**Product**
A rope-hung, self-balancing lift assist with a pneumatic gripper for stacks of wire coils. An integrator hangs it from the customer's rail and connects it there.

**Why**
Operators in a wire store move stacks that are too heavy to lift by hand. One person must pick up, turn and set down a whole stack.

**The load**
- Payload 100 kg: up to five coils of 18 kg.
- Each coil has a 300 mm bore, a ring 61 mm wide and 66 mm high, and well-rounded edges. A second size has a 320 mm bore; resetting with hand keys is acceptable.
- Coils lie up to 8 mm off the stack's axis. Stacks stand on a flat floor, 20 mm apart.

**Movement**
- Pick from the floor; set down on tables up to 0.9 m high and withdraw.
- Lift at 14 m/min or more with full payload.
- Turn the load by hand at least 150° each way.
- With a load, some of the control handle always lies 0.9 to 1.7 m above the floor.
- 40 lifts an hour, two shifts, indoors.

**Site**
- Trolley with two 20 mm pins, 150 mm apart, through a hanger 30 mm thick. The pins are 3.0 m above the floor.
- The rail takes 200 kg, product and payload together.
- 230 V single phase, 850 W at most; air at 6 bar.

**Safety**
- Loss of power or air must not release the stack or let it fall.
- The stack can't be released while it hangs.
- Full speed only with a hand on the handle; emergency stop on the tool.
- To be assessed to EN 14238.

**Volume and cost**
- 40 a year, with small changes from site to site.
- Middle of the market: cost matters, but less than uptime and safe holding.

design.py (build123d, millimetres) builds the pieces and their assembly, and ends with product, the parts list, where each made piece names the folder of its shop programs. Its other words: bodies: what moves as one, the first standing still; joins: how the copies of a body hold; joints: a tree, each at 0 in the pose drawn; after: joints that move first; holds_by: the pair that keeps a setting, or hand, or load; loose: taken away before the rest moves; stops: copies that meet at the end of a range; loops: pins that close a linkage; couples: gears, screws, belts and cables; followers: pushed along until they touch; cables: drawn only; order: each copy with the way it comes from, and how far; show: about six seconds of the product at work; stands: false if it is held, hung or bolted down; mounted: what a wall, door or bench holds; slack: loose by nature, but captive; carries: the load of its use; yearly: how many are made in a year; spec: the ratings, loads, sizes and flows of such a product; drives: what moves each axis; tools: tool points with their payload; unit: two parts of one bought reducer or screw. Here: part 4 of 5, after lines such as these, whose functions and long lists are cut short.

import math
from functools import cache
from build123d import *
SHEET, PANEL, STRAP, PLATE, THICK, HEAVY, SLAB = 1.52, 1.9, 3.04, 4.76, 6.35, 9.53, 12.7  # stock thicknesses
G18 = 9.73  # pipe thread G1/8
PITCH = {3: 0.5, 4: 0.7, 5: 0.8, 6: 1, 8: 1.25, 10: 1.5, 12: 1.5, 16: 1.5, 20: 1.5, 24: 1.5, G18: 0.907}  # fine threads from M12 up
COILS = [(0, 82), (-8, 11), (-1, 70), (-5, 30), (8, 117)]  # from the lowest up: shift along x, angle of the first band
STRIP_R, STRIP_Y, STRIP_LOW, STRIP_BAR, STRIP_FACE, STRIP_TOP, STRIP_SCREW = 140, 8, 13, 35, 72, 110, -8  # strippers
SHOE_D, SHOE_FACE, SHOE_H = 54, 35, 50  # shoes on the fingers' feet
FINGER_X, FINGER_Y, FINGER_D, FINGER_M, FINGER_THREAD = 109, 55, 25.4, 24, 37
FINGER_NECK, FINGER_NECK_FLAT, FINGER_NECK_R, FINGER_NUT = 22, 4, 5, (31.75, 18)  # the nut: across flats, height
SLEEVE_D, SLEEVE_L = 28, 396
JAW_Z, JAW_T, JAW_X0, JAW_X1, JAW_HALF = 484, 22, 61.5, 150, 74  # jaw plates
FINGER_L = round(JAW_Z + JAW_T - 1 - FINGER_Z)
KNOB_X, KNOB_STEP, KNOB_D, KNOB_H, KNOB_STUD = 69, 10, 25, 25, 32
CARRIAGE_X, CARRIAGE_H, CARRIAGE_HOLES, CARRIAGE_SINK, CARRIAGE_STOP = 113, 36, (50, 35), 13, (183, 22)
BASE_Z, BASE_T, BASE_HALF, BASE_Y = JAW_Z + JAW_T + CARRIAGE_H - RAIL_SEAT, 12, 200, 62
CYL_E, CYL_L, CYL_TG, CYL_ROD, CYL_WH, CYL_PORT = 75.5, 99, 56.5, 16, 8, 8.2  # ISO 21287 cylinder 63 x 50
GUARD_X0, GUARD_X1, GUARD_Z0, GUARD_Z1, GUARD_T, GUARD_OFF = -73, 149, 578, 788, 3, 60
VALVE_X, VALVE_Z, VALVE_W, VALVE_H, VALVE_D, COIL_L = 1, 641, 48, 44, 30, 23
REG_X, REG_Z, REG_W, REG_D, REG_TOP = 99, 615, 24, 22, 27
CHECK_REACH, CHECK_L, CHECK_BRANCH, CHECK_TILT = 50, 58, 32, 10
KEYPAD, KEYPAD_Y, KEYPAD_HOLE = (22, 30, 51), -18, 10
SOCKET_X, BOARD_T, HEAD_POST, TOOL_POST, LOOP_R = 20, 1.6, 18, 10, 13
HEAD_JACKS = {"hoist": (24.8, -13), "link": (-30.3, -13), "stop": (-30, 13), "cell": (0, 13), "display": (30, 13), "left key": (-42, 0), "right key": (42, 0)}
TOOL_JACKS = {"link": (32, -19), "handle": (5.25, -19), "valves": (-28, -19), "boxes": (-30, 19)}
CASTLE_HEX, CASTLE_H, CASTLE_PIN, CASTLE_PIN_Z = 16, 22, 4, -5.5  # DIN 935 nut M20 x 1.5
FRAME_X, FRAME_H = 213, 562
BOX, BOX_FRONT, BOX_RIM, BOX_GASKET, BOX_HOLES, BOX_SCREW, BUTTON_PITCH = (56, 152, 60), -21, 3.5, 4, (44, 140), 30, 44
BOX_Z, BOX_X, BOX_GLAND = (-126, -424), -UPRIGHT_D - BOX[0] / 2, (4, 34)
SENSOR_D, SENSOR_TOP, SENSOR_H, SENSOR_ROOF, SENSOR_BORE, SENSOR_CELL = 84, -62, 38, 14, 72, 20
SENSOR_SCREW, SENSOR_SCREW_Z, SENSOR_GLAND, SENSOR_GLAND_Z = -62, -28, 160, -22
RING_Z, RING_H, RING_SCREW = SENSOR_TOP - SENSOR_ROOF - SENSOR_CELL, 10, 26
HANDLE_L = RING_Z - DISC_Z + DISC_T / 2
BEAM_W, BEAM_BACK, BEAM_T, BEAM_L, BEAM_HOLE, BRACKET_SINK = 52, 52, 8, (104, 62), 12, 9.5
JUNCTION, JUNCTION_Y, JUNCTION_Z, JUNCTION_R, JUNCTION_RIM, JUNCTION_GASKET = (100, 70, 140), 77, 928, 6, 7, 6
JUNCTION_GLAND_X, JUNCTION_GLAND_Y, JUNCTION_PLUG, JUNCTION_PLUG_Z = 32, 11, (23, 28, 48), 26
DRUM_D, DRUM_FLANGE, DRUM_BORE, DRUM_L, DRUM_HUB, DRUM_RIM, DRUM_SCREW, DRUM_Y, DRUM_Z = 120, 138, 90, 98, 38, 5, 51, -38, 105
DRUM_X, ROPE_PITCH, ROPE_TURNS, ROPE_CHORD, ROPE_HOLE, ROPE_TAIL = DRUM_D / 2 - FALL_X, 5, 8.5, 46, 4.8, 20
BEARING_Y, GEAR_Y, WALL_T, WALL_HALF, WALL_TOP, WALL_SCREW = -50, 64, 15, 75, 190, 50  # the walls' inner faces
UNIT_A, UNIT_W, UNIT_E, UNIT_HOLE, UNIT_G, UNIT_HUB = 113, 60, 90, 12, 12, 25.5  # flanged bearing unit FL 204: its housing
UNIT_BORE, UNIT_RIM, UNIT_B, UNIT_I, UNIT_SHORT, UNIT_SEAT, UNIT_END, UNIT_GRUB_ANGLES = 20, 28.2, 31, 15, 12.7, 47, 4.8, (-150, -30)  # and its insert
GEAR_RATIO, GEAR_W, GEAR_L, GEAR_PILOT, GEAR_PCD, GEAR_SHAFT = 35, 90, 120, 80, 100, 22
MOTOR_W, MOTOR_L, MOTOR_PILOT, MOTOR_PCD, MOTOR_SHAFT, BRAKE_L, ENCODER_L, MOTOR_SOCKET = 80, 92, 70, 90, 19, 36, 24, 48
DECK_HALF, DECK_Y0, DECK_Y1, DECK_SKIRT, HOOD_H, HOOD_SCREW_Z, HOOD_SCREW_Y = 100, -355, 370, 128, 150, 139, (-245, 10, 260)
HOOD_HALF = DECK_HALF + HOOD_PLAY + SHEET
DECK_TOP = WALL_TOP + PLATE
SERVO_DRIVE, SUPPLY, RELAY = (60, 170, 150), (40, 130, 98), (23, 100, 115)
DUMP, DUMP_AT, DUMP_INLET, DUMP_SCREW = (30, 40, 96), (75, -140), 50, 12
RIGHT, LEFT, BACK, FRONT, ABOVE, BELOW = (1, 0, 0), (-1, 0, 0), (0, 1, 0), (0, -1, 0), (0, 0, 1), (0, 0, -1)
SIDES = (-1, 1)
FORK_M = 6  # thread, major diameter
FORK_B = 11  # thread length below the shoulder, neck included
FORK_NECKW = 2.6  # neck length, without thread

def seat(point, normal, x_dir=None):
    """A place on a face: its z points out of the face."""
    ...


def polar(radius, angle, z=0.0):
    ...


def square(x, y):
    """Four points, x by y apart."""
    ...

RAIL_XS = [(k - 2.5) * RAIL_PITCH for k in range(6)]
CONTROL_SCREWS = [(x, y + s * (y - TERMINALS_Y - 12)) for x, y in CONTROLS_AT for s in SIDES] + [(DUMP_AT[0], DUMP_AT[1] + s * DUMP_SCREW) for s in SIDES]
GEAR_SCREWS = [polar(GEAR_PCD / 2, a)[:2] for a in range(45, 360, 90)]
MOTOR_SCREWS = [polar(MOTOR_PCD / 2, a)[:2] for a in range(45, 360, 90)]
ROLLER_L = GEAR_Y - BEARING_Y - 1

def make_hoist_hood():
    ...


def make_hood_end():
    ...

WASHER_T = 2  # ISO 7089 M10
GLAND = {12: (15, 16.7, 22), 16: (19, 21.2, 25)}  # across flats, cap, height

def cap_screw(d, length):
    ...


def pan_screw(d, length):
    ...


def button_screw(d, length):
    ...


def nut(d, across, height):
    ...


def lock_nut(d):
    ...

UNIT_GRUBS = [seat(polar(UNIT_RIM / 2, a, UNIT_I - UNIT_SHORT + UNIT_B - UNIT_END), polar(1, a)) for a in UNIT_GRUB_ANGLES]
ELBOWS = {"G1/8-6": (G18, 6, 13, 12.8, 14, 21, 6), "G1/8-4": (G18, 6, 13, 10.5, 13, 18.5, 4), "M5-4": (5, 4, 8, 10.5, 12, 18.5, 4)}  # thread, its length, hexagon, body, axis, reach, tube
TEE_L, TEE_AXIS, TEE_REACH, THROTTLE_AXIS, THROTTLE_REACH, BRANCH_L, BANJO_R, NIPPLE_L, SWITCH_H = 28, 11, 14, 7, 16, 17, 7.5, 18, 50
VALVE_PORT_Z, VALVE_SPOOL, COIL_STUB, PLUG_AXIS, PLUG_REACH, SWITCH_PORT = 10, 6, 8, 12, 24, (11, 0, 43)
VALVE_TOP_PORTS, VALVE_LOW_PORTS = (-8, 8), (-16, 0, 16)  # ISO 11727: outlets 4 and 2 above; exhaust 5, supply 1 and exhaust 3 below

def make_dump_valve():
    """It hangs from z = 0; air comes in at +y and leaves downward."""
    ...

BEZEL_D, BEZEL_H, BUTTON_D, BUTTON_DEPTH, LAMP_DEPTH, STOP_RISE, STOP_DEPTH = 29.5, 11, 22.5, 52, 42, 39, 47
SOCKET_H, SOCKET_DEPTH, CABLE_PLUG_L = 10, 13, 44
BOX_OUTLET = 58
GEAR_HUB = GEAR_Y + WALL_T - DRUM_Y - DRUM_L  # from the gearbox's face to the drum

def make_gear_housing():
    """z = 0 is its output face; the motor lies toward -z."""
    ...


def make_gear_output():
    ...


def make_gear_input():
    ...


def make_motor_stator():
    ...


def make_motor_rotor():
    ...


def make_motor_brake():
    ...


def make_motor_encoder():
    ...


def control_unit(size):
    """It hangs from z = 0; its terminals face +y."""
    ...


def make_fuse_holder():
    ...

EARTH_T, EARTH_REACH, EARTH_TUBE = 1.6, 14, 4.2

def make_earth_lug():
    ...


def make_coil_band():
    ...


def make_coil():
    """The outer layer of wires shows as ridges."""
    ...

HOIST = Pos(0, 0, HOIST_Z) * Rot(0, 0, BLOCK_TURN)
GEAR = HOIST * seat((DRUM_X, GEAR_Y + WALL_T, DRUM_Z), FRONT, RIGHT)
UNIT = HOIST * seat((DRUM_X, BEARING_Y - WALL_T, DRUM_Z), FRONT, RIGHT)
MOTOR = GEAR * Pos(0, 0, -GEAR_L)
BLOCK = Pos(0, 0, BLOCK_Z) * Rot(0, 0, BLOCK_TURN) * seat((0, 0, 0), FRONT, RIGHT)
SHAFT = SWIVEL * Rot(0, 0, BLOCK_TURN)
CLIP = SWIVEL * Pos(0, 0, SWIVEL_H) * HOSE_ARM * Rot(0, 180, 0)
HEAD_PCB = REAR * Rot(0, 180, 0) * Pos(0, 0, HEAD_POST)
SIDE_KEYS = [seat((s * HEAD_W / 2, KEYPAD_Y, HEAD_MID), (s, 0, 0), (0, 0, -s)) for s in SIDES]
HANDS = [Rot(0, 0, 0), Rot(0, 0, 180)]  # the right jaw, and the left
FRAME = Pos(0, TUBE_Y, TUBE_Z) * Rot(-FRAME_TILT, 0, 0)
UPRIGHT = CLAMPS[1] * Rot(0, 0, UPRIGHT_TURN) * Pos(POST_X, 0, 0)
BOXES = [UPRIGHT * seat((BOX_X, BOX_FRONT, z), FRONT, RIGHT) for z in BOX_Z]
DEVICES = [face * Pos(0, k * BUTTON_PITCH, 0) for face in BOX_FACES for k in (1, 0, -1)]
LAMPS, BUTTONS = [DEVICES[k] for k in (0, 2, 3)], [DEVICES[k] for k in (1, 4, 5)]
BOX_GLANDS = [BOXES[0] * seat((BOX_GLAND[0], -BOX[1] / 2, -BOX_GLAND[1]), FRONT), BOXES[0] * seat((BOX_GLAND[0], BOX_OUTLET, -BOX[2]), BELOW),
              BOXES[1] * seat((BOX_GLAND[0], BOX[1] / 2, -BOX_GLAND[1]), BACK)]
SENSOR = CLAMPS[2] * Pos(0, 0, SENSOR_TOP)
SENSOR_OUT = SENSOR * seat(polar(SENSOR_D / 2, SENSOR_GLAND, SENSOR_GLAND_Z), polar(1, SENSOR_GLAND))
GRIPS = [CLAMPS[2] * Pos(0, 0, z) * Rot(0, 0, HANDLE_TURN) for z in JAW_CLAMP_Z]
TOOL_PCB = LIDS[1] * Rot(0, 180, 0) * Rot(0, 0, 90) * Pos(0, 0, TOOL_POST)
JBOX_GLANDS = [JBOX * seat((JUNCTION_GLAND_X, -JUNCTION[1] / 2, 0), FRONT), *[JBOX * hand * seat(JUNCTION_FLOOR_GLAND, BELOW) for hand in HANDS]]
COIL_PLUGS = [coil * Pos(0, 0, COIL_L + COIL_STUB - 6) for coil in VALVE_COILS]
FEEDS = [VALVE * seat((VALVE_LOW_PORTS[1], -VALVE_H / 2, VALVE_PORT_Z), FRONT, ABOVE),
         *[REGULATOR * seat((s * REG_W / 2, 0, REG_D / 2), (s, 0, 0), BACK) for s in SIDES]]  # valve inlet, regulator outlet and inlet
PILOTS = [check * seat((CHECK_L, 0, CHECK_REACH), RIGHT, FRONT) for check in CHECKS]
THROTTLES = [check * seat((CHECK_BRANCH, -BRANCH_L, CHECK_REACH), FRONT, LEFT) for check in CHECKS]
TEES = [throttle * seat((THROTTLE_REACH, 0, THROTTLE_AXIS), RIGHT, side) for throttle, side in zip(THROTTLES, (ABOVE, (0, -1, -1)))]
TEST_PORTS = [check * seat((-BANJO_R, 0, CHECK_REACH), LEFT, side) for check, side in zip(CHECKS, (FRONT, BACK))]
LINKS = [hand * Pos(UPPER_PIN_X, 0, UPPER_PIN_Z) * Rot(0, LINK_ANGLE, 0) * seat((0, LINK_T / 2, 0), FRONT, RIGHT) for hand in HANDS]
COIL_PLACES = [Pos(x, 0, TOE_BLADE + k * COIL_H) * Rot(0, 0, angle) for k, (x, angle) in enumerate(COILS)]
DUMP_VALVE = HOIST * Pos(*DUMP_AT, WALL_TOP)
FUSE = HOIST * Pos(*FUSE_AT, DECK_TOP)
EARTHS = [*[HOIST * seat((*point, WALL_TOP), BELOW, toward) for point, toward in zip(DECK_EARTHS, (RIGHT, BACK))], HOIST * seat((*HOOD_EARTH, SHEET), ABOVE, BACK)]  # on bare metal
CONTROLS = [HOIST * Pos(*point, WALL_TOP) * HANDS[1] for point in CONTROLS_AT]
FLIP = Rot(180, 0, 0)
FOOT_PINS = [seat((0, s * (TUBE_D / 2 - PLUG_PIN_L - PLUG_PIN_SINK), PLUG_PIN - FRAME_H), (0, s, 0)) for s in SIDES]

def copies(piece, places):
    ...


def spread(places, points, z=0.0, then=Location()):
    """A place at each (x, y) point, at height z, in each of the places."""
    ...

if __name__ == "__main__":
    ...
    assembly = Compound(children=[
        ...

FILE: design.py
        *copies(cap_screw(10, 30), spread([UNIT], [(s * UNIT_E / 2, 0) for s in SIDES], UNIT_G + WASHER_T)),  # Bearing screw
        GEAR * make_gear_housing(),  # Gear housing-1
        GEAR * make_gear_output(),  # Gear output-1
        GEAR * make_gear_input(),  # Gear input-1
        *copies(cap_screw(6, 20), spread([GEAR], GEAR_SCREWS, WALL_T - 6.5)),  # Gear screw
        MOTOR * make_motor_stator(),  # Motor stator-1
        MOTOR * make_motor_rotor(),  # Motor rotor-1
        MOTOR * Pos(0, 0, -MOTOR_L) * make_motor_brake(),  # Motor brake-1
        MOTOR * Pos(0, 0, -MOTOR_L - BRAKE_L) * make_motor_encoder(),  # Motor encoder-1
        *copies(cap_screw(5, 16), spread([MOTOR], MOTOR_SCREWS, -8, FLIP)),  # Motor screw
        CONTROLS[0] * control_unit(SERVO_DRIVE),  # Servo drive-1
        CONTROLS[1] * control_unit(SUPPLY),  # Power supply-1
        CONTROLS[2] * control_unit(RELAY),  # Safety relay-1
        DUMP_VALVE * make_dump_valve(),  # Dump valve-1
        *copies(cap_screw(4, 12), spread([HOIST], CONTROL_SCREWS, DECK_TOP)),  # Control screw
        FUSE * make_fuse_holder(),  # Fuse holder-1
        FUSE * Pos(0, 0, -PLATE) * FLIP * nut(12, 15, 3),  # Fuse nut-1
        *copies(make_earth_lug(), EARTHS),  # Earth lug
        *copies(pan_screw(4, 6), [place * Pos(0, 0, EARTH_T) for place in EARTHS[:2]]),  # Earth screw
        EARTHS[2] * Pos(0, 0, -SHEET) * FLIP * pan_screw(4, 10),  # Earth bolt-1
        EARTHS[2] * Pos(0, 0, EARTH_T) * lock_nut(4),  # Earth nut-1
        HOIST * make_hoist_hood(),  # Hoist hood-1
        *copies(make_hood_end(), [HOIST * seat((DRUM_X, y, 0), FRONT, RIGHT) for y in (DECK_Y0 - 1, DECK_Y1 + 1 + SHEET)]),  # Hood end
        *copies(button_screw(5, 8), [HOIST * seat((DRUM_X + s * HOOD_HALF, y, HOOD_SCREW_Z), (s, 0, 0)) for s in SIDES for y in HOOD_SCREW_Y]),  # Hood screw
        # the load
        *copies(make_coil(), COIL_PLACES),  # Wire coil
        *copies(make_coil_band(), [place * Rot(0, 0, a) for place in COIL_PLACES for a in (0, 120, 240)]),  # Coil band
    ])


# ================================================================ pieces
YELLOW, BLACK, ALU, ZINC, STAINLESS = "#e3c52f paint", "#1b1b1b paint", "aluminium", "zinc steel", "stainless steel"
BLACK_PLASTIC, BLACK_RUBBER, NICKEL, GREY_PLASTIC = "#1c1c1c plastic", "black rubber", "nickel", "#c9c9c4 plastic"
S235, S355, C45, CRMO, INOX = "mild steel S235", "structural steel S355", "steel C45", "alloy steel 42CrMo4", "stainless steel 304"
BLOCK_ALLOY, STRONG_ALLOY, SHEET_ALLOY, ACETAL = "aluminium 6061-T6", "aluminium 7075-T6", "aluminium 5052-H32", "acetal (POM)"


def xyz(place):
    return [round(v, 3) for v in (place.position if isinstance(place, Location) else Vector(place))]


def way(place, direction=ABOVE):
    """A direction of the place, as the product sees it."""
    return xyz((place * Pos(direction)).position - place.position)


def thread(d, place, length, male=False, pitch=None):
    """It runs down from the place."""
    return {"male": male, "d": d, "pitch": pitch or PITCH[d], "from": xyz(place), "to": xyz(place * Pos(0, 0, -length))}


def stud(d, length, pitch=None):
    return [thread(d, Location(), length, True, pitch)]


def taps(d, length, normal, *points, pitch=None):
    return [thread(d, seat(p, normal), length, pitch=pitch) for p in points]


def made(material, finish, *pieces):
    return {name: {"folder": name.lower().replace(" ", "_"), "material": material, "finish": finish} for name in pieces}


def unit(name, material, finish, grams, threads=None, **more):
    return {"bought": name, "material": material, "finish": finish, "grams": grams, **({"threads": threads} if threads else {}), **more}


def standard(name, *pieces, finish=ZINC):
    return {piece: {"bought": name, "finish": finish} for piece in pieces}


CYLINDER, GUIDE, THRUST = "ISO 21287 cylinder, bore 63, stroke 50, double acting, magnetic piston, 10 bar", "profile rail 25, 360 long, with two long low carriages, each 32.7 kN and 570 N m", "axial deep groove ball bearing ISO 104, size 51204, 22.5 kN"
SOLENOID, GAUGE, CHAIN = "bistable 5/2 air valve G1/8 with two M8 coils, 24 V 1.5 W, 8 bar", "manometer 40 with rear stud G1/8, 10 bar", "long-link lifting chain 5 x 32, grade 80, 2 links, 800 kg"
LAMP, BUTTON = "signal lamp 22 mm, LED, 24 V AC/DC, screw terminals", "flush push button for a 22.3 hole, with one closing contact, 24 V 3 A"
STOP, QUICK = "latching emergency stop mushroom 30 for a 22.3 hole, two opening contacts, 24 V 3 A", "quick air coupling DN 7.2, 12 mm hose to 6 mm tube, 16 bar"
GEARBOX, SERVO = "planetary gearbox 90, two stages, 35:1, 120 N m, keyed shaft 22", "AC servo motor 80, 230 V, 750 W, 2.4 N m, 3000 rpm, with 24 V brake and absolute encoder"
FLANGED = "two-bolt flanged ball bearing FL 204 with two set screws, shaft 20, bolts 90 apart"
LIMIT, FUSED, WIRE = "plunger limit switch M12, 25 overtravel, 2 NC with positive opening, 24 V 1 A", "panel fuse holder M12 with fuse 5 x 20, T 6.3 A, 250 V", "coil of galvanised wire, 18 kg, with three straps"
LENS_THREAD, RING_THREAD = taps(20, 5, BELOW, (0, 0, 3), pitch=1), taps(22, 5, BELOW, (0, 0, 0), pitch=1)
BOX_THREADS = taps(4, 12, ABOVE, *square(*BOX_HOLES)) + taps(5, 8, RIGHT, *[(BOX[0] / 2, s * BOX_SCREW, BOX_FRONT) for s in SIDES])
BOX_ENTRIES = [thread(16, seat((BOX_GLAND[0], s * BOX[1] / 2, -BOX_GLAND[1]), (0, s, 0)), 2.5) for s in SIDES]


def control_threads(size):
    return taps(4, 8, ABOVE, *[(0, s * (size[1] / 2 - 12), 0) for s in SIDES])


PIECES = {
    **made(S355, ZINC, "Toe", "Stripper", "Link", "Tool flange", "Lower bar"),
    **made(S355, YELLOW, "Base plate", "Front side", "Rear side", "Bridge", "Hoist deck", "Hoist lug"),
    **made(S235, YELLOW, "Cover", "End cover", "Arm flange", "Arm tube", "Junction front", "Junction rear"),
    **made(S235, ZINC, "Upright", "Upright foot", "Nut plate", "Junction stay", "Stay plate", "Hoist floor"),
    **made(C45, ZINC, "Finger nut", "Drive block", "Rod extension", "End washer", "Sheave axle", "Drum", "Drum end", "Coupling body", "Coupling cap", "Upright post"),
    **made(C45, "blackened steel", "Sheave"),
    **made(C45, BLACK, "Stem collar"),
    **made("phosphor bronze", "bronze", "Link bush", "Rope bell"),
    **made(CRMO, ZINC, "Finger", "Stem", "Swivel shaft"),
    **made(INOX, STAINLESS, "Frame tube", "Hose arm"),
    **made(BLOCK_ALLOY, ALU, "Jaw", "Crosshead", "Head", "Swivel housing", "Swivel cap", "Frame plug", "Handle tube", "Sensor bracket", "Reflector bracket", "Gear wall", "Bearing wall", "Buffer tube"),
    **made(STRONG_ALLOY, ALU, "Clamp half", "Upright saddle", "Tube saddle"),
    **made(BLOCK_ALLOY, YELLOW, "Front cheek", "Rear cheek", "Handle clamp front", "Handle clamp back"),
    **made(BLOCK_ALLOY, BLACK, "Sensor housing", "Handle ring"),
    **made(SHEET_ALLOY, ALU, "Valve plate", "Head face", "Head back", "Box face"),
    **made(SHEET_ALLOY, YELLOW, "Plug lid", "Board lid", "Hoist hood", "Hood end"),
    **made(ACETAL, BLACK_PLASTIC, "Grip foot", "Handle disc", "Rope guide", "Rope roller", "Finger shoe"),
    **made("PC", "clear", "Guard"),
    **made("acrylic", "#6e2028 plastic", "Window"),
    **made("rubber EPDM", BLACK_RUBBER, "Box gasket", "Junction gasket", "Buffer pad"),
    **made("FR4", "green", "Head board", "Tool board"),
    # screws, nuts, pins and bearings; every screw that goes into a tapped hole and bears load, and each finger, is set with medium threadlocker
    **standard("ISO4762 M4x12", "Ring screw", "Control screw"),
    **standard("ISO4762 M4x16", "Beam screw"),
    **standard("ISO4762 M4x20", "Side key screw", "Cap screw"),
    **standard("ISO4762 M4x30", "Regulator screw"),
    **standard("ISO4762 M4x40", "Valve screw"),
    **standard("ISO4762 M5x6", "Handle clamp foot screw"),
    **standard("ISO4762 M5x12", "Stay screw", "Junction bolt"),
    **standard("ISO4762 M5x16", "Collar screw", "Guide screw", "Buffer screw", "Motor screw"),
    **standard("ISO4762 M5x30", "Clamp bolt"),
    **standard("ISO4762 M6x10", "Stop screw", "Saddle screw"),
    **standard("ISO4762 M6x16", "Carriage screw", "Arm screw", "Bar screw"),
    **standard("ISO4762 M6x20", "Gear screw"),
    **standard("ISO4762 M6x25", "Coupling screw", finish="blackened steel"),
    **standard("ISO4762 M6x25", "Rail screw", "Handle clamp screw"),
    **standard("ISO4762 M6x30", "Bracket screw"),
    **standard("ISO4762 M6x60", "Swivel screw"),
    **standard("ISO4762 M8x20", "Hub screw"),
    **standard("ISO4762 M8x25", "Cylinder screw", "Flange screw", "Wall screw"),
    **standard("ISO4762 M8x45", "Block bolt"),
    **standard("ISO4762 M10x30", "Bearing screw"),
    **standard("ISO4762 M10x35", "Drive screw"),
    **standard("ISO4762 M10x90", "Rod screw"),
    **standard("ISO10642 M5x20", "Stripper screw"),
    **standard("ISO10642 M8x25", "Coupling foot screw"),
    **standard("ISO10642 M10x30", "Toe screw"),
    **standard("ISO7380 M4x8", "End cover screw"),
    **standard("ISO7380 M5x8", "Cover screw", "Panel screw", "Hood screw"),
    **standard("ISO7380 M5x12", "Guard screw"),
    **standard("ISO7380 M5x16", "Drum screw"),  # low heads, which pass the tips of the bearing screws
    **standard("ISO7045 M3x6", "Board screw", "Side key lid screw", "Plug lock screw"),
    **standard("ISO7045 M3x10", "Plug screw"),
    **standard("ISO7045 M4x6", "Earth screw"),
    **standard("ISO7045 M4x10", "Face screw", "Hose arm screw", "Clip screw", "Earth bolt"),
    **standard("ISO7045 M4x12", "Back screw", "Cell screw"),
    **standard("ISO7045 M4x16", "Box face screw"),
    **standard("ISO7045 M4x20", "Lid screw"),
    **standard("ISO7045 M5x10", "Upright screw"),
    **standard("ISO7045 M5x16", "Box screw"),
    **standard("ISO4026 M6x8", "Rope screw"),
    **standard("ISO4026 M6x12", "Housing set screw"),
    **standard("ISO10511 M4", "Clip nut", "Earth nut"),
    **standard("ISO7040 M5", "Clamp nut"),
    **standard("ISO7040 M6", "Fork nut"),
    **standard("ISO7040 M8", "Block nut"),
    **standard("ISO7089 M10", "Drive washer", "Rod washer", "Bearing washer"),
    **standard("ISO4026 M6x6", "Bearing set screw"),
    **standard("ISO2338 4x8", "Plug pin"),
    **standard("ISO2338 4x24", "Saddle pin"),
    **standard("BEARING 6001", "Sheave bearing outer", "Sheave bearing inner", finish="ground steel"),
    **standard("BEARING 6004", "Swivel bearing outer", "Swivel bearing inner", finish="ground steel"),
    **standard("GLAND M12", "Sensor gland", finish=BLACK_PLASTIC),
    **standard("GLAND M16", "Box gland", "Hoist gland", finish=BLACK_PLASTIC),
    **standard("GLAND M16", "Junction gland", finish="#8d8f8e plastic"),
    "Yaw pin": unit("hardened dowel pin 5 m6 x 20, steel, ISO 8734", "hardened steel, 60 HRC", "ground steel", 3),
    "Clocking pin": unit("hardened dowel pin 5 m6 x 16, steel, ISO 8734", "hardened steel, 60 HRC", "ground steel", 2.5),
    "Fork bolt": unit("shoulder screw 8 x 16, M6, ISO 7379, 12.9", "alloy steel 12.9", "blackened steel", 13.5, [thread(FORK_M, Pos(0, 0, -FORK_NECKW), FORK_B - FORK_NECKW, True)]),
    "Link pin": unit("hardened dowel pin 10 m6 x 24, steel, ISO 8734", "hardened steel, 60 HRC", "ground steel", 15),
    **{name: unit("castle nut DIN 935 M20 x 1.5, class 8", "steel", ZINC, 68, taps(20, CASTLE_HEX, BELOW, (0, 0, 0))) for name in ("Swivel nut", "Stem nut")},
    **{name: unit("slotted spring pin ISO 8752 4 x 30, heavy duty, 11.24 kN", "spring steel", "blackened steel", 1.8) for name in ("Swivel nut pin", "Stem nut pin")},
    "Gland nut": unit("lock nut M16 x 1.5 for a cable gland", "PA6", GREY_PLASTIC, 2, taps(16, 5, BELOW, (0, 0, 0))),
    "Blanking plug": unit("blanking plug M16 x 1.5", "PA6", BLACK_PLASTIC, 2, stud(16, 7)),
    "Guard post": unit("male-female hexagon standoff M5 x 60 + 8, 8 across flats, steel", "steel", ZINC, 25, stud(5, 8) + taps(5, 12.5, ABOVE, (0, 0, GUARD_OFF))),
    **{name: unit(f"male-female hexagon standoff M3 x {length} + {tip}, 5.5 across flats, brass", "brass", NICKEL, length / 5, stud(3, tip) + taps(3, 7.5, ABOVE, (0, 0, length)))
       for name, length, tip in (("Head post", HEAD_POST, 4), ("Tool post", TOOL_POST, 3))},
    "Box spacer": unit("round spacer 10 x 9, bore 5.3", ALU, ALU, 1.4),
    "Tie spacer": unit("round spacer 12 x 100, tapped M4 at both ends", ALU, ALU, 27, taps(4, 15, BELOW, (0, 0, 0)) + taps(4, 15, ABOVE, (0, 0, JUNCTION[0]))),
    "Stem key": unit("parallel key DIN6885 A 6 x 6 x 12, steel C45", C45, "bright steel", 3),
    "Knob": unit("knurled knob 25 with stud M8 x 32 and a nylon locking patch", "PA6 on a steel stud", BLACK_PLASTIC, 26, stud(8, KNOB_STUD)),
    "Tube plug": unit("ribbed tube plug 25.4", "LDPE", "#e3c52f plastic", 2),
    "Guide bush": unit("sintered bronze bush 12 x 18 x 25", "sintered bronze", "bronze", 24),
    "Guide rod": unit("hardened and ground shaft 12 h6 x 154", "hardened shaft steel", "ground steel", 137),
    "Rail": unit(GUIDE, "hardened steel", "ground steel", 1156),
    "Carriage": unit(GUIDE, "hardened steel", "ground steel", 570, taps(6, 8, ABOVE, *[(x, y, CARRIAGE_H) for x, y in square(*CARRIAGE_HOLES)])),
    "Thrust housing washer": unit(THRUST, "bearing steel 100Cr6", "ground steel", 31),
    "Thrust balls": unit(THRUST, "bearing steel 100Cr6", "bright steel", 21),
    "Thrust shaft washer": unit(THRUST, "bearing steel 100Cr6", "ground steel", 31),
    "Drum bearing outer": unit(FLANGED, "cast iron", "green paint", 388),
    "Drum bearing inner": unit(FLANGED, "bearing steel 100Cr6", "bright steel", 72, [thread(6, place, (UNIT_RIM - UNIT_BORE) / 2) for place in UNIT_GRUBS]),
    "Lower link": unit(CHAIN, "alloy steel", "chrome", 15),
    "Upper link": unit(CHAIN, "alloy steel", "chrome", 15),
    "Rope stop": unit("swaged stop sleeve for 4 mm wire rope, holds 9 kN", "steel", ZINC, 12),
    # pneumatics
    "Cylinder": unit(CYLINDER, ALU, ALU, 927, taps(8, 16, BELOW, *square(CYL_TG, CYL_TG)) + taps(8, 16, ABOVE, *[(x, y, CYL_L) for x, y in square(CYL_TG, CYL_TG)])
                     + taps(G18, 7.5, FRONT, *[(0, -CYL_E / 2, z) for z in (CYL_PORT, CYL_L - CYL_PORT)])),
    "Piston rod": unit(CYLINDER, STAINLESS, STAINLESS, 137, taps(10, 16, BELOW, (0, 0, 0))),
    "Reed switch": unit("reed switch for a cylinder's groove, with clamp screw, 24 V 0.1 A", "PA6", BLACK_PLASTIC, 1.2),
    "Valve": unit(SOLENOID, ALU, GREY_PLASTIC, 130, taps(G18, 7, BACK, *[(x, VALVE_H / 2, VALVE_PORT_Z) for x in VALVE_TOP_PORTS])
                  + taps(G18, 7, FRONT, *[(x, -VALVE_H / 2, VALVE_PORT_Z) for x in VALVE_LOW_PORTS])),
    "Valve coil": unit(SOLENOID, "PA6", "#6f6d6c plastic", 45, [thread(8, Pos(0, 0, COIL_L + COIL_STUB), 6, True, 1)]),
    "Coil plug": unit("angled cable socket M8, 3 pins, 30 V, 3 A", "TPU", BLACK_PLASTIC, 9, taps(8, 6, BELOW, (0, 0, 0), pitch=1)),
    "Silencer": unit("sintered silencer G1/8", "sintered bronze", "bronze", 7, stud(G18, 6)),
    "Red silencer": unit("plastic silencer G1/8", "HDPE", "#b0503c plastic", 2, stud(G18, 6)),
    "Outlet elbow": unit("push-in elbow G1/8, 4 mm tube, swivelling, 10 bar", "PBT", BLACK_PLASTIC, 8, stud(G18, 6)),
    "Feed elbow": unit("push-in elbow G1/8, 6 mm tube, swivelling, 10 bar", "PBT", BLACK_PLASTIC, 9, stud(G18, 6)),
    "Pilot elbow": unit("push-in elbow M5, 4 mm tube, swivelling, 10 bar", "PBT", "#4a4644 plastic", 4, stud(5, 4)),
    "Tee": unit("push-in run tee M5, 4 mm tube, swivelling, 10 bar", "PBT", BLACK_PLASTIC, 5, stud(5, 4)),
    "Throttle": unit("one-way flow control M5, 10 bar", "PBT", GREY_PLASTIC, 9, stud(5, 4) + taps(5, 5, RIGHT, (THROTTLE_REACH, 0, THROTTLE_AXIS))),
    "Check valve": unit("pilot-operated check valve G1/8, banjo, 10 bar", "brass", NICKEL, 75, stud(G18, 6) + taps(5, 5, RIGHT, (CHECK_L, 0, CHECK_REACH))
                        + taps(5, 5, FRONT, (CHECK_BRANCH, -BRANCH_L, CHECK_REACH)) + taps(5, 5, LEFT, (-BANJO_R, 0, CHECK_REACH))),
    "Nipple": unit("blind extension nipple M5 x 18", "brass", NICKEL, 6, stud(5, 4) + taps(5, 12.5, ABOVE, (0, 0, NIPPLE_L))),
    "Pressure switch": unit("pressure switch with ports M5 and push-in 4, 1 to 10 bar, 24 V 1 A", "PA6", "#4f5c66 plastic", 35, stud(5, 4)),
    "Port plug": unit("blanking pin for a push-in port 4", "PBT", BLACK_PLASTIC, 0.4),
    "Dump valve": unit("3/2 air valve, normally closed, spring return, push-in ports 8, with silencer, 24 V 2 W, 10 bar", ALU, GREY_PLASTIC, 190, taps(4, 8, ABOVE, (0, -DUMP_SCREW, 0), (0, DUMP_SCREW, 0))),
    "Regulator": unit("miniature pressure regulator G1/8, 0.5 to 8 bar", ALU, ALU, 70, taps(G18, 10.5, ABOVE, (0, 0, REG_D)) + taps(G18, 6.5, LEFT, (-REG_W / 2, 0, REG_D / 2))
                      + taps(G18, 6.5, RIGHT, (REG_W / 2, 0, REG_D / 2)) + taps(5, 5, BACK, (0, REG_TOP, REG_D / 2 + 2))),
    "Gauge": unit(GAUGE, "steel", "#8f8f8f paint", 50, stud(G18, 8)),
    "Gauge dial": unit(GAUGE, ALU, "white paint", 1),
    "Gauge pointer": unit(GAUGE, ALU, BLACK, 0.1),
    "Air coupler": unit(QUICK, "brass", "#9c8a72 metal", 95),
    "Coupler tail": unit(QUICK, "PBT", BLACK_PLASTIC, 4),
    "Hose clip": unit("P-clip 12, M4", STAINLESS, STAINLESS, 5),
    "Bulkhead": unit("push-in bulkhead union M16 x 1.5, 12 mm to 8 mm hose, 10 bar", "brass", NICKEL, 30, stud(16, 18)),
    # controls and sensors
    "Lamp": unit(LAMP, "PA6", "chrome", 14, stud(22, 12, 1) + [thread(20, Pos(0, 0, 7), 4, True, 1)]),
    "White lens": unit(LAMP, "PC", "#f2f2f2 plastic", 3, LENS_THREAD),
    "Green lens": unit(LAMP, "PC", "#19d7cf plastic", 3, LENS_THREAD),
    "Red lens": unit(LAMP, "PC", "#d22a26 plastic", 3, LENS_THREAD),
    "Lamp nut": unit(LAMP, "PA6", BLACK_PLASTIC, 2, RING_THREAD),
    "Button barrel": unit(BUTTON, "PA6", BLACK_PLASTIC, 12, stud(22, 12, 1)),
    "Button cap": unit(BUTTON, "PA6", "#26282b plastic", 3),
    "Button nut": unit(BUTTON, "PA6", BLACK_PLASTIC, 2, RING_THREAD),
    "Button contacts": unit(BUTTON, "PA6", BLACK_PLASTIC, 16),
    "Stop body": unit(STOP, "PA6", BLACK_PLASTIC, 14, stud(22, 9, 1)),
    "Stop head": unit(STOP, "PA6", "#d8403c plastic", 12),
    "Stop nut": unit(STOP, "PA6", BLACK_PLASTIC, 2, RING_THREAD),
    "Stop contacts": unit(STOP, "PA6", BLACK_PLASTIC, 26),
    "Display": unit("LED display module, 4 digits, I2C, 5 V 0.3 W", "ABS", BLACK_PLASTIC, 9),
    "Side key": unit("enclosed push button 51 x 30 x 22, 1 NO, 24 V 1 A", "PA6", BLACK_PLASTIC, 32, taps(3, 8, FRONT, *[(s * 20, -KEYPAD[1] / 2, KEYPAD[0] / 2) for s in SIDES])),
    "Socket": unit("screw-in panel socket M12, A-coded, 12 pins, thread M16 x 1.5, 30 V 1.5 A", "brass", NICKEL, 22, stud(16, SOCKET_DEPTH) + taps(12, 8, ABOVE, (0, 0, SOCKET_H), pitch=1)),
    "Cable plug": unit("cable plug M12 A, 12 pins, straight, 30 V, 1.5 A", "TPU", BLACK_PLASTIC, 18, stud(12, 7, 1)),

    "Junction plug": unit("surface terminal housing 48 x 28 x 23, 8 poles, entry M16, 50 V, 4 A", "PA6", BLACK_PLASTIC, 30, taps(3, 8, BELOW, (0, -17, 0), (0, 17, 0))
                          + taps(16, 9, LEFT, (-JUNCTION_PLUG[1] / 2, 0, JUNCTION_PLUG[0] / 2)) + taps(3, 7, LEFT, *[(-JUNCTION_PLUG[1] / 2, s * 20, 12) for s in SIDES])),
    "Upper box": unit("die-cast enclosure 152 x 56 x 60, two entries M16", ALU, YELLOW, 260, BOX_THREADS + BOX_ENTRIES[:1] + taps(16, 2.5, BELOW, (BOX_GLAND[0], BOX_OUTLET, -BOX[2]))),
    "Lower box": unit("die-cast enclosure 152 x 56 x 60, one entry M16", ALU, YELLOW, 260, BOX_THREADS + BOX_ENTRIES[1:]),
    "Load cell": unit("ring load cell 52 x 22 x 14, 250 kg, 2 mV/V, 5 V", STAINLESS, STAINLESS, 150),
    "Handle cell": unit("ring force sensor 72 x 27 x 20, 200 N with overload stops, 24 V, 0.5 to 4.5 V out", ALU, ALU, 140, taps(4, 8, BELOW, *[polar(RING_SCREW, a, RING_Z - SENSOR_TOP) for a in (90, 210, 330)])
                        + [thread(4, seat(polar(SENSOR_BORE / 2 - 0.05, a, SENSOR_SCREW_Z), polar(1, a)), 7) for a in (SENSOR_SCREW, SENSOR_SCREW + 180)]),
    "Beam sensor": unit("retro-reflective light sensor, 24 V, PNP, dark on, 2 m", "ABS", BLACK_PLASTIC, 20, taps(4, 9, BACK, (-BEAM_HOLE, 0, 0), (BEAM_HOLE, 0, 0))),
    "Reflector": unit("prism reflector in a holder 66 x 22", ALU, ALU, 25, taps(4, 9, BACK, (-BEAM_HOLE, 0, 0), (BEAM_HOLE, 0, 0))),
    "Finger sleeve": unit("natural rubber hose 28 x 25, cut to 396", "rubber NR", "#cdbfa8 rubber", 52),
    "Handle sleeve": unit("grip sleeve 37 x 135 for a 31.75 tube", "rubber NBR", BLACK_RUBBER, 40),
    "Stem grip": unit("patterned grip 33 x 115 for a 25.4 bar", "rubber NBR", BLACK_RUBBER, 42),
    # hoist units
    "Gear housing": unit(GEARBOX, "steel", BLACK, 2700, taps(6, 14, ABOVE, *GEAR_SCREWS) + taps(5, 12, BELOW, *[(x, y, -GEAR_L) for x, y in MOTOR_SCREWS])),
    "Gear output": unit(GEARBOX, "steel", "ground steel", 750, taps(8, 19, ABOVE, (0, 0, GEAR_HUB + DRUM_HUB - 1))),
    "Gear input": unit(GEARBOX, "steel", "ground steel", 250),
    "Motor stator": unit(SERVO, ALU, BLACK, 1900),
    "Motor rotor": unit(SERVO, "steel", "ground steel", 850),
    "Motor brake": unit(SERVO, "steel", BLACK, 750),
    "Motor encoder": unit(SERVO, "PA6", BLACK_PLASTIC, 110),
    "Servo drive": unit("AC servo drive 230 V, 750 W, 5 A, 15 A peak, with safe torque off, enable and over-travel inputs, brake output, brake resistor and RS-485", ALU, "#3a3d40 plastic", 1300, control_threads(SERVO_DRIVE)),
    "Power supply": unit("enclosed power supply 230 V to 24 V, 2.5 A, 60 W, fused", ALU, ALU, 330, control_threads(SUPPLY)),
    "Safety relay": unit("safety relay, two channels, 24 V, 4 NO 6 A", "PA6", "#e3c52f plastic", 190, control_threads(RELAY)),
    "Fuse holder": unit(FUSED, "PA6", BLACK_PLASTIC, 7, stud(12, 12, 1)),
    "Fuse nut": unit(FUSED, "PA6", BLACK_PLASTIC, 1, taps(12, 3, BELOW, (0, 0, 0), pitch=1)),
    "Earth lug": unit("bare ring terminal 2.5 mm2, M4", "copper, tinned", "tin", 1.2),
    "Limit switch": unit(LIMIT, "brass", NICKEL, 60, stud(12, 14)),
    "Limit plunger": unit(LIMIT, STAINLESS, STAINLESS, 12),
    # the load
    "Bundle tie": unit("nylon cable tie 2.5 wide, drawn round the feed tube and the handle's leads", "PA66", "#d8d8dc plastic", 0.3, flexible=True),
    "Tube tie": unit("nylon cable tie 2.5 wide, drawn round the feed tube", "PA66", "#d8d8dc plastic", 0.2, flexible=True),
    "Wire coil": unit(WIRE, "steel", "#8d9498 metal", 18000, prop=True),
    "Coil band": unit(WIRE, "PP", "#d8d8dc plastic", 2, prop=True),
}
PIECES["Finger"]["threads"] = [thread(FINGER_M, Pos(0, 0, FINGER_L), FINGER_THREAD, True)]
PIECES["Finger nut"]["threads"] = taps(FINGER_M, FINGER_NUT[1], BELOW, (0, 0, 0))
PIECES["Jaw"]["threads"] = taps(FINGER_M, JAW_T, BELOW, *[(FINGER_X, s * FINGER_Y, 0) for s in SIDES])


# ================================================================ order of assembly
def n(piece, first=1, last=None):
    """The names of a run of copies."""
    return [f"{piece}-{k}" for k in range(first, (last or first) + 1)]


def put(names, direction=None, travel=30, **more):
    names = [names] if isinstance(names, str) else names
    return [{"put": names, **({"from": xyz(direction), "travel": travel} if direction else {}), **more}]


def group(name, steps, direction=None, travel=30, **more):
    """Built aside, then put in."""
    return [{"group": name, "steps": steps}, *put("@" + name, direction, travel, **more)]


def each(piece, places, travel=30, count=1, first=1, direction=ABOVE):
    """So many copies at each place, each from its place's direction."""
    return [step for k, place in enumerate(places) for step in put(n(piece, first + k * count, first + (k + 1) * count - 1), way(place, direction), travel)]


def placed(steps):
    return [name for step in steps for name in (placed(step["steps"]) if "steps" in step else step["put"]) if name[0] != "@"]


def link_steps(k):
    link = put(n("Link", k + 1)) + put(n("Link bush", 2 * k + 1, 2 * k + 2), way(LINKS[k]), 15)
    return group(f"link {k + 1}", link, way(HANDS[k], RIGHT), 40) + put(n("Link pin", 2 * k + 1), FRONT, 30)


def rail_steps(k):
    right, left, first = f"Carriage-{k + 1}", f"Carriage-{4 - k}", len(RAIL_XS) * k + 1
    return (put([f"Rail-{k + 1}", right, left], BELOW, 60) + put(n("Rail screw", first + 2, first + 3), BELOW, 45)
            + put(n("Rail screw", first, first + 1), BELOW, 45, aside={left: [88, 0, 0]}) + put(n("Rail screw", first + 4, first + 5), BELOW, 45, aside={right: [-88, 0, 0]}))


def finger_steps(k):
    steps = put(n("Finger", k)) + put(n("Finger nut", k), ABOVE, 45) + put(n("Finger sleeve", k), BELOW, SHOE_H + SLEEVE_L + 10) + put(n("Finger shoe", k), BELOW, SHOE_H + 10)
    return group(f"finger {k}", steps, BELOW, 40)


def toe_steps(k):
    return group(f"toe {k}", put(n("Toe", k)) + put(n("Stripper", k), ABOVE) + put(n("Stripper screw", 2 * k - 1, 2 * k), BELOW), BELOW, STRIP_TOP + 10)


def check_steps(k):
    steps = put(n("Check valve", k + 1)) + put(n("Pilot elbow", k + 1), way(PILOTS[k]), 10) + put(n("Throttle", k + 1), way(THROTTLES[k]), 10) + put(n("Tee", k + 1), way(TEES[k]), 10)
    steps += put("Nipple-1", way(TEST_PORTS[k]), 10) + put("Pressure switch-2", way(TEST_PORTS[k]), 10) if k else put("Pilot elbow-3", way(TEST_PORTS[k]), 10)
    return group(f"check valve {k + 1}", steps, FRONT, 60)


def box_steps(k):
    front, back = way(BOXES[k]), way(BOXES[k], BELOW)
    face = put(n("Box face", k + 1))
    for lamp, lens in ([(1, "White"), (2, "Green")], [(3, "Red")])[k]:
        face += put(n("Lamp", lamp) + n(f"{lens} lens"), front, 50) + put(n("Lamp nut", lamp), back, 50)
    for button in ([1], [2, 3])[k]:
        face += put(n("Button barrel", button) + n("Button cap", button), front) + put(n("Button nut", button), back) + put(n("Button contacts", button), back)
    box = put(n(("Upper box", "Lower box")[k])) + each("Box gland", (BOX_GLANDS[:2], BOX_GLANDS[2:])[k], 15, first=2 * k + 1) + put(n("Box gasket", k + 1), front)
    box += group(f"box face {k + 1}", face, front, 70) + put(n("Box face screw", 4 * k + 1, 4 * k + 4), front)
    return put(n("Box spacer", 2 * k + 1, 2 * k + 2), way(UPRIGHT, LEFT), 15) + group(f"button box {k + 1}", box, way(UPRIGHT, FRONT), 130) + put(n("Box screw", 2 * k + 1, 2 * k + 2), way(UPRIGHT, RIGHT))


FRAME_UP, FRAME_DOWN = way(FRAME), way(FRAME, BELOW)


def tube_steps(k):
    return (put(n("Frame tube", k + 1)) + put(n("Frame plug", k + 1), FRAME_DOWN, 40) + put(n("Tube saddle", k + 1), FRAME_UP, 40)
            + put(n("Saddle pin", k + 1), RIGHT) + each("Plug pin", [FRAME * place for place in FOOT_PINS], 15, first=2 * k + 1))


def beam_steps(k):
    front, back = way(GRIPS[k], FRONT), way(GRIPS[k], BACK)
    bracket = put(n(("Sensor bracket", "Reflector bracket")[k])) + put(n(("Beam sensor", "Reflector")[k]), front) + put(n("Beam screw", 2 * k + 1, 2 * k + 2), back)
    return (put(n("Handle clamp back", k + 1), back) + put(n("Handle clamp front", k + 1), front) + put(n("Handle clamp screw", 2 * k + 1, 2 * k + 2), front, 40)
            + group(f"beam bracket {k + 1}", bracket, back, 40) + put(n("Bracket screw", 2 * k + 1, 2 * k + 2), back, 45))


def side_key_steps(k):
    key = put(n("Side key", k + 1)) + put(n("Side key lid screw", 2 * k + 1, 2 * k + 2), way(SIDE_KEYS[k], FRONT), 10)
    return group(f"side key {k + 1}", key, way(SIDE_KEYS[k])) + put(n("Side key screw", 2 * k + 1, 2 * k + 2), way(SIDE_KEYS[k]))


def arm_steps(k):
    out = (SIDES[k], 0, 0)
    arm = put(n("Arm flange", k + 1)) + put(n("Arm tube", k + 1), out) + put(n("Tube plug", k + 1), out)
    return group(f"arm {k + 1}", arm, out) + put(n("Arm screw", 4 * k + 1, 4 * k + 4), out)


GRIPPER_STEPS = [
    *put("Base plate-1"), *put(["Front side-1", "Rear side-1"], ABOVE), *put("Bridge-1", ABOVE),
    *group("toggle", [*put("Crosshead-1"), *put(n("Guide bush", 1, 2), ABOVE), *link_steps(0), *link_steps(1)], path=[[0, 0, 45], [2 * BASE_HALF, 0, 0]]), *put("Rod extension-1", ABOVE, 140),
    *put(n("Guide rod", 1, 2), ABOVE, 170), *put(["Cylinder-1", "Piston rod-1"], ABOVE, 70), *put(n("Cylinder screw", 1, 4), BELOW, 185),
    *put("Rod washer-1", BELOW, 60), *put("Rod screw-1", BELOW, 130),
    *put(n("Drive block", 1, 2), BELOW), *put(["Link pin-2", "Link pin-4"], FRONT), *rail_steps(0), *rail_steps(1), *put(n("Stop screw", 1, 4), BELOW),
    *put(n("Jaw", 1, 2), BELOW), *put(n("Carriage screw", 1, 16), BELOW), *put(n("Knob", 1, 2), BELOW, 35), *put(n("Drive washer", 1, 2), BELOW), *put(n("Drive screw", 1, 2), BELOW, 40),
    *[step for k in range(1, 5) for step in finger_steps(k)],
    *each("End cover", HANDS, direction=RIGHT), *each("End cover screw", HANDS, 15, 4, direction=RIGHT),
    *group("tool flange", [*put("Tool flange-1"), *put("Coupling body-1", ABOVE), *put(n("Coupling foot screw", 1, 2), BELOW), *put("Clocking pin-1", BACK)], ABOVE),
    *put(n("Flange screw", 1, 4), ABOVE, 70),
    *put(n("Reed switch", 1, 2), LEFT, 10), *put("Cover-1", FRONT), *put(n("Cover screw", 1, 2), FRONT), *put("Cover-2", BACK), *put(n("Cover screw", 3, 4), BACK),
    *put("Valve plate-1", FRONT), *put(n("Panel screw", 1, 4), FRONT),
    *group("valve", [*put(["Valve-1", *n("Valve coil", 1, 2)]), *each("Coil plug", COIL_PLUGS, 10), *put(["Silencer-1", "Red silencer-1"], BELOW, 10),
                     *put(n("Outlet elbow", 1, 2), ABOVE, 10), *put("Feed elbow-1", BELOW, 10)], FRONT, 50), *put(n("Valve screw", 1, 2), FRONT, 50),
    *group("regulator", [*put("Regulator-1"), *each("Feed elbow", FEEDS[1:], 10, first=2), *put("Pressure switch-1", ABOVE, 10), *put("Port plug-1", LEFT, 10)], FRONT),
    *put(n("Regulator screw", 1, 2), FRONT, 40),
    *put(["Gauge-1", "Gauge dial-1", "Gauge pointer-1"], FRONT), *check_steps(0), *check_steps(1),
    *put(n("Guard post", 1, 2), FRONT), *put("Guard-1", FRONT), *put(n("Guard screw", 1, 2), FRONT),
]
JUNCTION_STEPS = [
    *put("Junction front-1"), *put("Junction rear-1", BACK), *each("Junction gland", JBOX_GLANDS, 15), *each("Gland nut", JBOX_GLANDS, 10, direction=BELOW),
    *put("Junction stay-1", BELOW), *put("Stay plate-1", ABOVE), *put(n("Junction bolt", 1, 2), BELOW, 15), *put("Junction gasket-1", LEFT),
    *group("plug lid", [*put("Plug lid-1"), *put(n("Junction plug", 1, 2), LEFT), *put(n("Plug screw", 1, 4), RIGHT), *put(n("Plug lock screw", 1, 2), FRONT),
                        *put(["Blanking plug-1", "Junction gland-4"], FRONT)], LEFT),
    *put(n("Tie spacer", 1, 4), RIGHT, 110), *put(n("Lid screw", 1, 4), LEFT), *put("Junction gasket-2", RIGHT),
    *group("board lid", [*put("Board lid-1"), *put(n("Tool post", 1, 4), LEFT), *put("Tool board-1", LEFT), *put(n("Board screw", 5, 8), LEFT)], RIGHT, 50), *put(n("Lid screw", 5, 8), RIGHT),
]
SWIVEL_STEPS = [
    *put("Swivel housing-1"), *put(["Swivel bearing outer-1", "Swivel bearing inner-1"], ABOVE), *group("shaft", [*put("Swivel shaft-1"), *put("Yaw pin-1", way(SHAFT, BACK))], ABOVE, 80),
    *put("Load cell-1", BELOW, 60), *put(["Thrust housing washer-1", "Thrust balls-1", "Thrust shaft washer-1"], BELOW, 45), *put("Swivel nut-1", BELOW), *put("Swivel nut pin-1", way(SHAFT, RIGHT), 35),
    *group("cap", [*put("Swivel cap-1"), *put("Yaw pin-2", BELOW)], ABOVE, 55), *put(n("Cap screw", 1, 2), ABOVE, 40),
]
STEM_STEPS = [
    *put("Stem-1"), *put("Grip foot-1", ABOVE, 190), *put("Stem grip-1", ABOVE, 170), *put("Stem key-1", RIGHT, 10), *put("Stem collar-1", ABOVE, 50),
    *put("Stem nut-1", ABOVE), *put("Stem nut pin-1", RIGHT, 35),
]
HEAD_STEPS = [
    *put("Head-1"), *group("swivel", SWIVEL_STEPS, ABOVE), *put(n("Swivel screw", 1, 4), ABOVE, 80), *group("stem", STEM_STEPS, BELOW, 40), *put(n("Collar screw", 1, 4), BELOW),
    *group("head face", [*put("Head face-1"), *put("Window-1", FRONT), *put("Display-1", BACK), *put(["Stop body-1", "Stop head-1"], FRONT), *put("Stop nut-1", BACK), *put("Stop contacts-1", BACK)], FRONT, 60),
    *put(n("Face screw", 1, 4), FRONT),
    *group("head back", [*put("Head back-1"), *put(n("Socket", 1, 2), BACK), *put(n("Head post", 1, 4), FRONT), *put("Head board-1", FRONT), *put(n("Board screw", 1, 4), FRONT)], BACK, 80),
    *put(n("Back screw", 1, 4), BACK), *put(n("Cable plug", 1, 2), BACK), *side_key_steps(0), *side_key_steps(1),
    *group("hose arm", [*put("Hose arm-1"), *put("Hose clip-1", way(CLIP)), *put("Clip screw-1", way(CLIP)), *put("Clip nut-1", way(CLIP, BELOW))], ABOVE, 55), *put(n("Hose arm screw", 1, 2), ABOVE),
]
UPRIGHT_STEPS = [
    *put("Upright-1"), *put(["Upright post-1", "Upright foot-1"], way(UPRIGHT, LEFT)), *put(n("Upright screw", 1, 4), way(UPRIGHT, RIGHT)),
    *put("Upright saddle-1", FRAME_UP), *put("Saddle screw-1", FRAME_UP),
]
SENSOR_STEPS = [
    *put("Sensor housing-1"), *put("Handle cell-1", FRAME_DOWN), *put("Cell screw-1", way(SENSOR, polar(1, SENSOR_SCREW))), *put("Cell screw-2", way(SENSOR, polar(-1, SENSOR_SCREW))),
    *put("Sensor gland-1", way(SENSOR_OUT)), *group("grip tube", [*put("Handle tube-1"), *put("Handle ring-1", FRAME_UP)], FRAME_DOWN), *put(n("Ring screw", 1, 3), FRAME_DOWN),
    *[step for k in (1, 2, 3) for step in put(n("Handle sleeve", k), FRAME_DOWN, HANDLE_L)], *put("Handle disc-1", FRAME_DOWN),
]
HANDLE_STEPS = [
    *tube_steps(1), *group("sensing grip", SENSOR_STEPS, FRAME_DOWN, FRAME_H), *put("Housing set screw-1", RIGHT), *beam_steps(0), *beam_steps(1),
    *put("Handle clamp foot screw-1", FRAME_DOWN, 10),
]
TOOL_STEPS = [
    *GRIPPER_STEPS, *group("junction box", JUNCTION_STEPS, BACK, 80), *put(n("Stay screw", 1, 2), ABOVE, 70),
    *group("head", HEAD_STEPS, FRONT, 120), *put("Coupling cap-1", FRONT), *put(n("Coupling screw", 1, 4), FRONT, 40), *arm_steps(0), *arm_steps(1),
    *group("rail", tube_steps(0), FRAME_DOWN), *group("upright", UPRIGHT_STEPS, path=[way(FRAME, (0, 0, -12)), way(FRAME, (0, -150, 0))]), *group("handle", HANDLE_STEPS, FRAME_DOWN),
    *put(n("Clamp half", 1, 3), FRAME_UP), *put(n("Clamp bolt", 1, 6), FRAME_UP, 45),
    *[step for k, s in enumerate(SIDES) for step in put(n("Clamp nut", 1, 6)[k::2], path=[way(FRAME, (0, 0, -11)), way(FRAME, (0, 30 * s, 0))])],
    *put("Lower bar-1", FRONT, 60), *put("Nut plate-1", path=[way(FRAME, (-12, 0, 0)), way(FRAME, (0, -60, 0))]), *put(n("Bar screw", 1, 4), FRAME_DOWN, 20),
    *box_steps(0), *box_steps(1), *put(["Air coupler-1", "Coupler tail-1"], FRONT), *put(["Bundle tie-1", *n("Tube tie", 1, 2)], in_place="tied"),
]
BLOCK_FRONT, BLOCK_BACK = way(BLOCK), way(BLOCK, BELOW)
BLOCK_STEPS = [
    *put("Rear cheek-1"), *put(["Upper link-1", "Lower link-1"], BLOCK_FRONT, 50),
    *group("sheave", [*put("Sheave-1"), *put(["Sheave bearing outer-1", "Sheave bearing inner-1"], BLOCK_FRONT), *put("Sheave axle-1", BLOCK_BACK),
                      *put(["Sheave bearing outer-2", "Sheave bearing inner-2"], BLOCK_BACK)], BLOCK_FRONT),
    *put("Front cheek-1", BLOCK_FRONT), *put(n("Block bolt", 1, 2), BLOCK_FRONT, 55), *put(n("Block nut", 1, 2), BLOCK_BACK),
]
HOIST_FRONT, HOIST_BACK = way(HOIST, FRONT), way(HOIST, BACK)
WINCH_STEPS = [
    *put("Gear wall-1"), *put(["Gear housing-1", "Gear output-1", "Gear input-1"], HOIST_BACK, 70), *put(n("Gear screw", 1, 4), HOIST_FRONT),
    *put(["Motor stator-1", "Motor rotor-1", "Motor brake-1", "Motor encoder-1"], HOIST_BACK, 45), *put(n("Motor screw", 1, 4), HOIST_BACK),
    *put("Drum-1", HOIST_FRONT, 50), *put(n("Rope screw", 1, 2), BELOW), *put("End washer-1", HOIST_FRONT, 70), *put("Hub screw-1", HOIST_FRONT, 80),
    *put(n("Rope roller", 1, 2), HOIST_FRONT, ROLLER_L), *put("Drum end-1", HOIST_FRONT), *put(n("Drum screw", 1, 4), HOIST_FRONT), *put("Bearing wall-1", HOIST_FRONT, 60),
]
FLOOR_STEPS = [
    *put("Hoist floor-1"), *put("Rope bell-1", ABOVE), *put(["Rope guide-1", "Bulkhead-1", "Hoist gland-1"], BELOW), *put(["Limit switch-1", "Limit plunger-1"], BELOW), *put(n("Guide screw", 1, 2), BELOW),
    *group("buffer", [*put("Buffer tube-1"), *put("Buffer pad-1", BELOW)], BELOW, 80), *put(n("Buffer screw", 1, 2), ABOVE), *put("Rope stop-1", ABOVE),
]
HOIST_STEPS = [
    *put("Hoist deck-1"), *put(n("Hoist lug", 1, 4), ABOVE), *put(["Bulkhead-2", "Hoist gland-2"], ABOVE), *put("Fuse holder-1", ABOVE, 40), *put("Fuse nut-1", BELOW, 40),
    *put(n("Earth lug", 1, 2), BELOW), *put(n("Earth screw", 1, 2), BELOW), *group("winch", WINCH_STEPS, BELOW, 80), *put(n("Wall screw", 1, 4), ABOVE), *group("floor", FLOOR_STEPS, BELOW),
    *put(n("Wall screw", 5, 8), BELOW),
    # The walls are tight before the bearing unit goes on, so that it settles on the drum's axis
    *put(["Drum bearing outer-1", "Drum bearing inner-1"], HOIST_FRONT, 40), *put(n("Bearing washer", 1, 2), HOIST_FRONT), *put(n("Bearing screw", 1, 2), HOIST_FRONT, 40),
    *each("Bearing set screw", [UNIT * place for place in UNIT_GRUBS], 10),
    *put(["Servo drive-1", "Power supply-1", "Safety relay-1", "Dump valve-1"], BELOW, 200), *put(n("Control screw", 1, 8), ABOVE),
    *group("hood", [*put("Hoist hood-1"), *put("Hood end-1", HOIST_FRONT), *put("Hood end-2", HOIST_BACK), *put("Earth bolt-1", BELOW), *put("Earth lug-3", ABOVE), *put("Earth nut-1", ABOVE)], BELOW, 210),
    *put(n("Hood screw", 1, 3), way(HOIST, LEFT)), *put(n("Hood screw", 4, 6), way(HOIST, RIGHT)),
]
JAWS = [[name for piece in ("Toe", "Stripper", "Jaw", "Knob", "Drive block", "Drive washer", "Drive screw") for name in n(piece, k + 1)] + n("Link pin", 2 * k + 2) + n("Carriage screw", 8 * k + 1, 8 * k + 8)
        + [name for piece in ("Toe screw", "Stripper screw", "Finger", "Finger sleeve", "Finger shoe", "Finger nut", "Carriage") for name in n(piece, 2 * k + 1, 2 * k + 2)] for k in (0, 1)]
STACK_STEPS = [step for k in range(len(COILS), 0, -1)
               for step in put(n("Wire coil", k) + n("Coil band", 3 * k - 2, 3 * k), path=[move for move in ([0, 0, -4], [-COILS[k - 1][0], 0, 0], [0, 0, -340]) if any(move)])]
ORDER = [
    *HOIST_STEPS, *group("block", BLOCK_STEPS, BELOW), *group("tool", TOOL_STEPS, BELOW), *put("Fork bolt-1", way(SHAFT, LEFT)), *put("Fork nut-1", way(SHAFT, RIGHT), 12),
    *STACK_STEPS, *toe_steps(1), *toe_steps(2), *put(n("Toe screw", 1, 4), BELOW, 35),
]

# ================================================================ bodies and joins
MOVING = {
    "drum": ["Drum-1", "Drum end-1", *n("Drum screw", 1, 4), *n("Rope screw", 1, 2), "End washer-1", "Hub screw-1", "Drum bearing inner-1", *n("Bearing set screw", 1, 2), "Gear output-1"],
    **{f"roller {k}": n("Rope roller", k) for k in (1, 2)},
    "rotor": ["Motor rotor-1", "Gear input-1"],
    "sheave": ["Sheave-1", *n("Sheave bearing outer", 1, 2)],
    "block": ["Front cheek-1", "Rear cheek-1", *n("Block bolt", 1, 2), *n("Block nut", 1, 2), "Sheave axle-1", *n("Sheave bearing inner", 1, 2), "Upper link-1", "Lower link-1", "Fork bolt-1", "Fork nut-1",
              "Swivel shaft-1", "Swivel bearing inner-1", "Thrust shaft washer-1", "Swivel nut-1", "Swivel nut pin-1", "Yaw pin-1"],
    "piston": ["Piston rod-1", "Rod extension-1", "Rod washer-1", "Rod screw-1", "Crosshead-1", *n("Guide bush", 1, 2), "Link pin-1", "Link pin-3"],
    "right link": ["Link-1", *n("Link bush", 1, 2)],
    "left link": ["Link-2", *n("Link bush", 3, 4)],
    "right jaw": JAWS[0],
    "left jaw": JAWS[1],
    "limit plunger": ["Limit plunger-1"],
    "stop button": ["Stop head-1"],
    **{f"button {k}": n("Button cap", k) for k in (1, 2, 3)},
    "coupler": ["Air coupler-1", "Coupler tail-1"],
    "stack": placed(STACK_STEPS),
}
TAKEN = {name for names in MOVING.values() for name in names}
BODIES = {"hoist": [name for name in placed(HOIST_STEPS) if name not in TAKEN], "tool": [name for name in placed(TOOL_STEPS) if name not in TAKEN], **MOVING}


def joined(how, *pairs):
    return [[a, b, how] for a, b in pairs]


JOINS = [
    *joined("weld", *[(side, other) for side in ("Front side-1", "Rear side-1") for other in ("Base plate-1", "Bridge-1")], *zip(n("Arm tube", 1, 2), n("Arm flange", 1, 2)),
            ("Junction front-1", "Junction rear-1"), *[(lug, "Hoist deck-1") for lug in n("Hoist lug", 1, 4)], *[(end, "Hoist hood-1") for end in n("Hood end", 1, 2)]),
    *joined("press", *zip(n("Finger sleeve", 1, 4) + n("Finger shoe", 1, 4), 2 * n("Finger", 1, 4)), *zip(n("Link bush", 1, 4), ["Link-1", "Link-1", "Link-2", "Link-2"]),
            *zip(n("Link pin", 1, 4), ["Crosshead-1", "Drive block-1", "Crosshead-1", "Drive block-2"]), *[(bush, "Crosshead-1") for bush in n("Guide bush", 1, 2)],
            ("Yaw pin-1", "Swivel shaft-1"), ("Yaw pin-2", "Swivel cap-1"), ("Swivel nut pin-1", "Swivel shaft-1"), *zip(n("Tube plug", 1, 2), n("Arm tube", 1, 2)),
            *zip(n("Plug pin", 1, 4), ["Frame plug-1", "Frame plug-1", "Frame plug-2", "Frame plug-2"]), *zip(n("Saddle pin", 1, 2), n("Tube saddle", 1, 2)),
            *[(rod, "Base plate-1") for rod in n("Guide rod", 1, 2)], ("Clocking pin-1", "Coupling body-1"), ("Stem nut pin-1", "Stem-1"), ("Port plug-1", "Pressure switch-1"),
            ("Gauge dial-1", "Gauge-1"), ("Gauge pointer-1", "Gauge-1"),
            ("Stem key-1", "Stem-1"), ("Stem grip-1", "Stem-1"), *[(name, "Handle tube-1") for name in ("Handle ring-1", "Handle disc-1", *n("Handle sleeve", 1, 3))],
            ("Swivel bearing inner-1", "Swivel shaft-1"), ("Rope bell-1", "Hoist floor-1"), *[(ring, "Sheave-1") for ring in n("Sheave bearing outer", 1, 2)]),
    *joined("clamp", *[(clamp, "Frame tube-2") for clamp in n("Handle clamp front", 1, 2) + n("Handle clamp back", 1, 2)], ("Coupling cap-1", "Stem-1"),
            *[(reed, "Cylinder-1") for reed in n("Reed switch", 1, 2)]),
    *joined("glue", ("Window-1", "Head face-1"), ("Display-1", "Head face-1"), ("Buffer pad-1", "Buffer tube-1"), *zip(n("Tube saddle", 1, 2) + n("Frame plug", 1, 2), 2 * n("Frame tube", 1, 2))),
    *joined("linked", ("Upper link-1", "Block bolt-1"), ("Lower link-1", "Upper link-1"), ("Lower link-1", "Fork bolt-1")),
    *joined("rests", *zip(n("Wire coil", 2, 5), n("Wire coil", 1, 4))),
]


# ================================================================ cables and hoses
def at(place, *points):
    return [(place * Pos(p)).position for p in points]


def cable(d, finish, stations, body="tool", then=None):
    """A station is a point, or a place whose z is the way that the cable runs there. then: the stations at which other bodies take it over."""
    line = [s.position if isinstance(s, Location) else Vector(s) for s in stations]
    ways = [way(s) if isinstance(s, Location) else xyz(((line[k] - line[k - 1]).normalized() + (line[k + 1] - line[k]).normalized()).normalized()) for k, s in enumerate(stations)]
    bodies = [body] * len(line)
    for k, other in (then or {}).items():
        bodies[k:] = [other] * len(bodies[k:])
    return {"d": d, "finish": finish, "through": [[b, xyz(p), w] for b, p, w in zip(bodies, line, ways)]}


def into(place):
    return place * FLIP


def leave(place, d=16):
    """Out through a gland."""
    return [place * Pos(0, 0, z) for z in (-8, GLAND[d][2])]


def enter(place, d=16):
    return [into(station) for station in leave(place, d)[::-1]]


def spiral(tips, depth):
    """Half turns through the (x, z) tips; the first swings out to y = depth."""
    return [((x0 + x1) / 2 + (x0 - x1) / 2 * math.cos(k * math.pi / 3), (-1) ** turn * depth * math.sin(k * math.pi / 3), z0 + (z1 - z0) * k / 3)
            for turn, ((x0, z0), (x1, z1)) in enumerate(zip(tips, tips[1:])) for k in range(3)] + [(tips[-1][0], 0, tips[-1][1])]


def service_loop(x, y, heights, first, last):
    """Spare lead, laid in a ring from one angle to another, so that a cover can be held off for plugging."""
    turn = 1 if last > first else -1
    return [seat(Vector(x, y, 0) + Vector(polar(LOOP_R, a, heights[0] + (heights[1] - heights[0]) * (a - first) / (last - first))), polar(turn, a + 90)) for a in range(first, last + turn, 90 * turn)]


def mouth(place, kind):
    return place * seat((ELBOWS[kind][5], 0, ELBOWS[kind][4]), RIGHT)


def terminal(k, drop):
    return CONTROLS[k] * seat((0, (SERVO_DRIVE, SUPPLY, RELAY)[k][1] / 2 - 4, -drop), BACK)


def head_jack(name):
    return HEAD_PCB * Pos(*HEAD_JACKS[name], BOARD_T)


def tool_jack(name):
    return TOOL_PCB * Pos(*TOOL_JACKS[name], BOARD_T)


def device_back(k, y=0):
    return DEVICES[k] * seat((0, y, -(LAMP_DEPTH if DEVICES[k] in LAMPS else BUTTON_DEPTH)), BELOW)


HOSE_TIPS = [(79, 1832), (-75, 1765), (79, 1698), (-75, 1633), (80, 1570), (-75, 1510), (81, 1456), (-74, 1410), (82, 1369), (-69, 1317), (87, 1298), (-61, 1237), (93, 1243)]
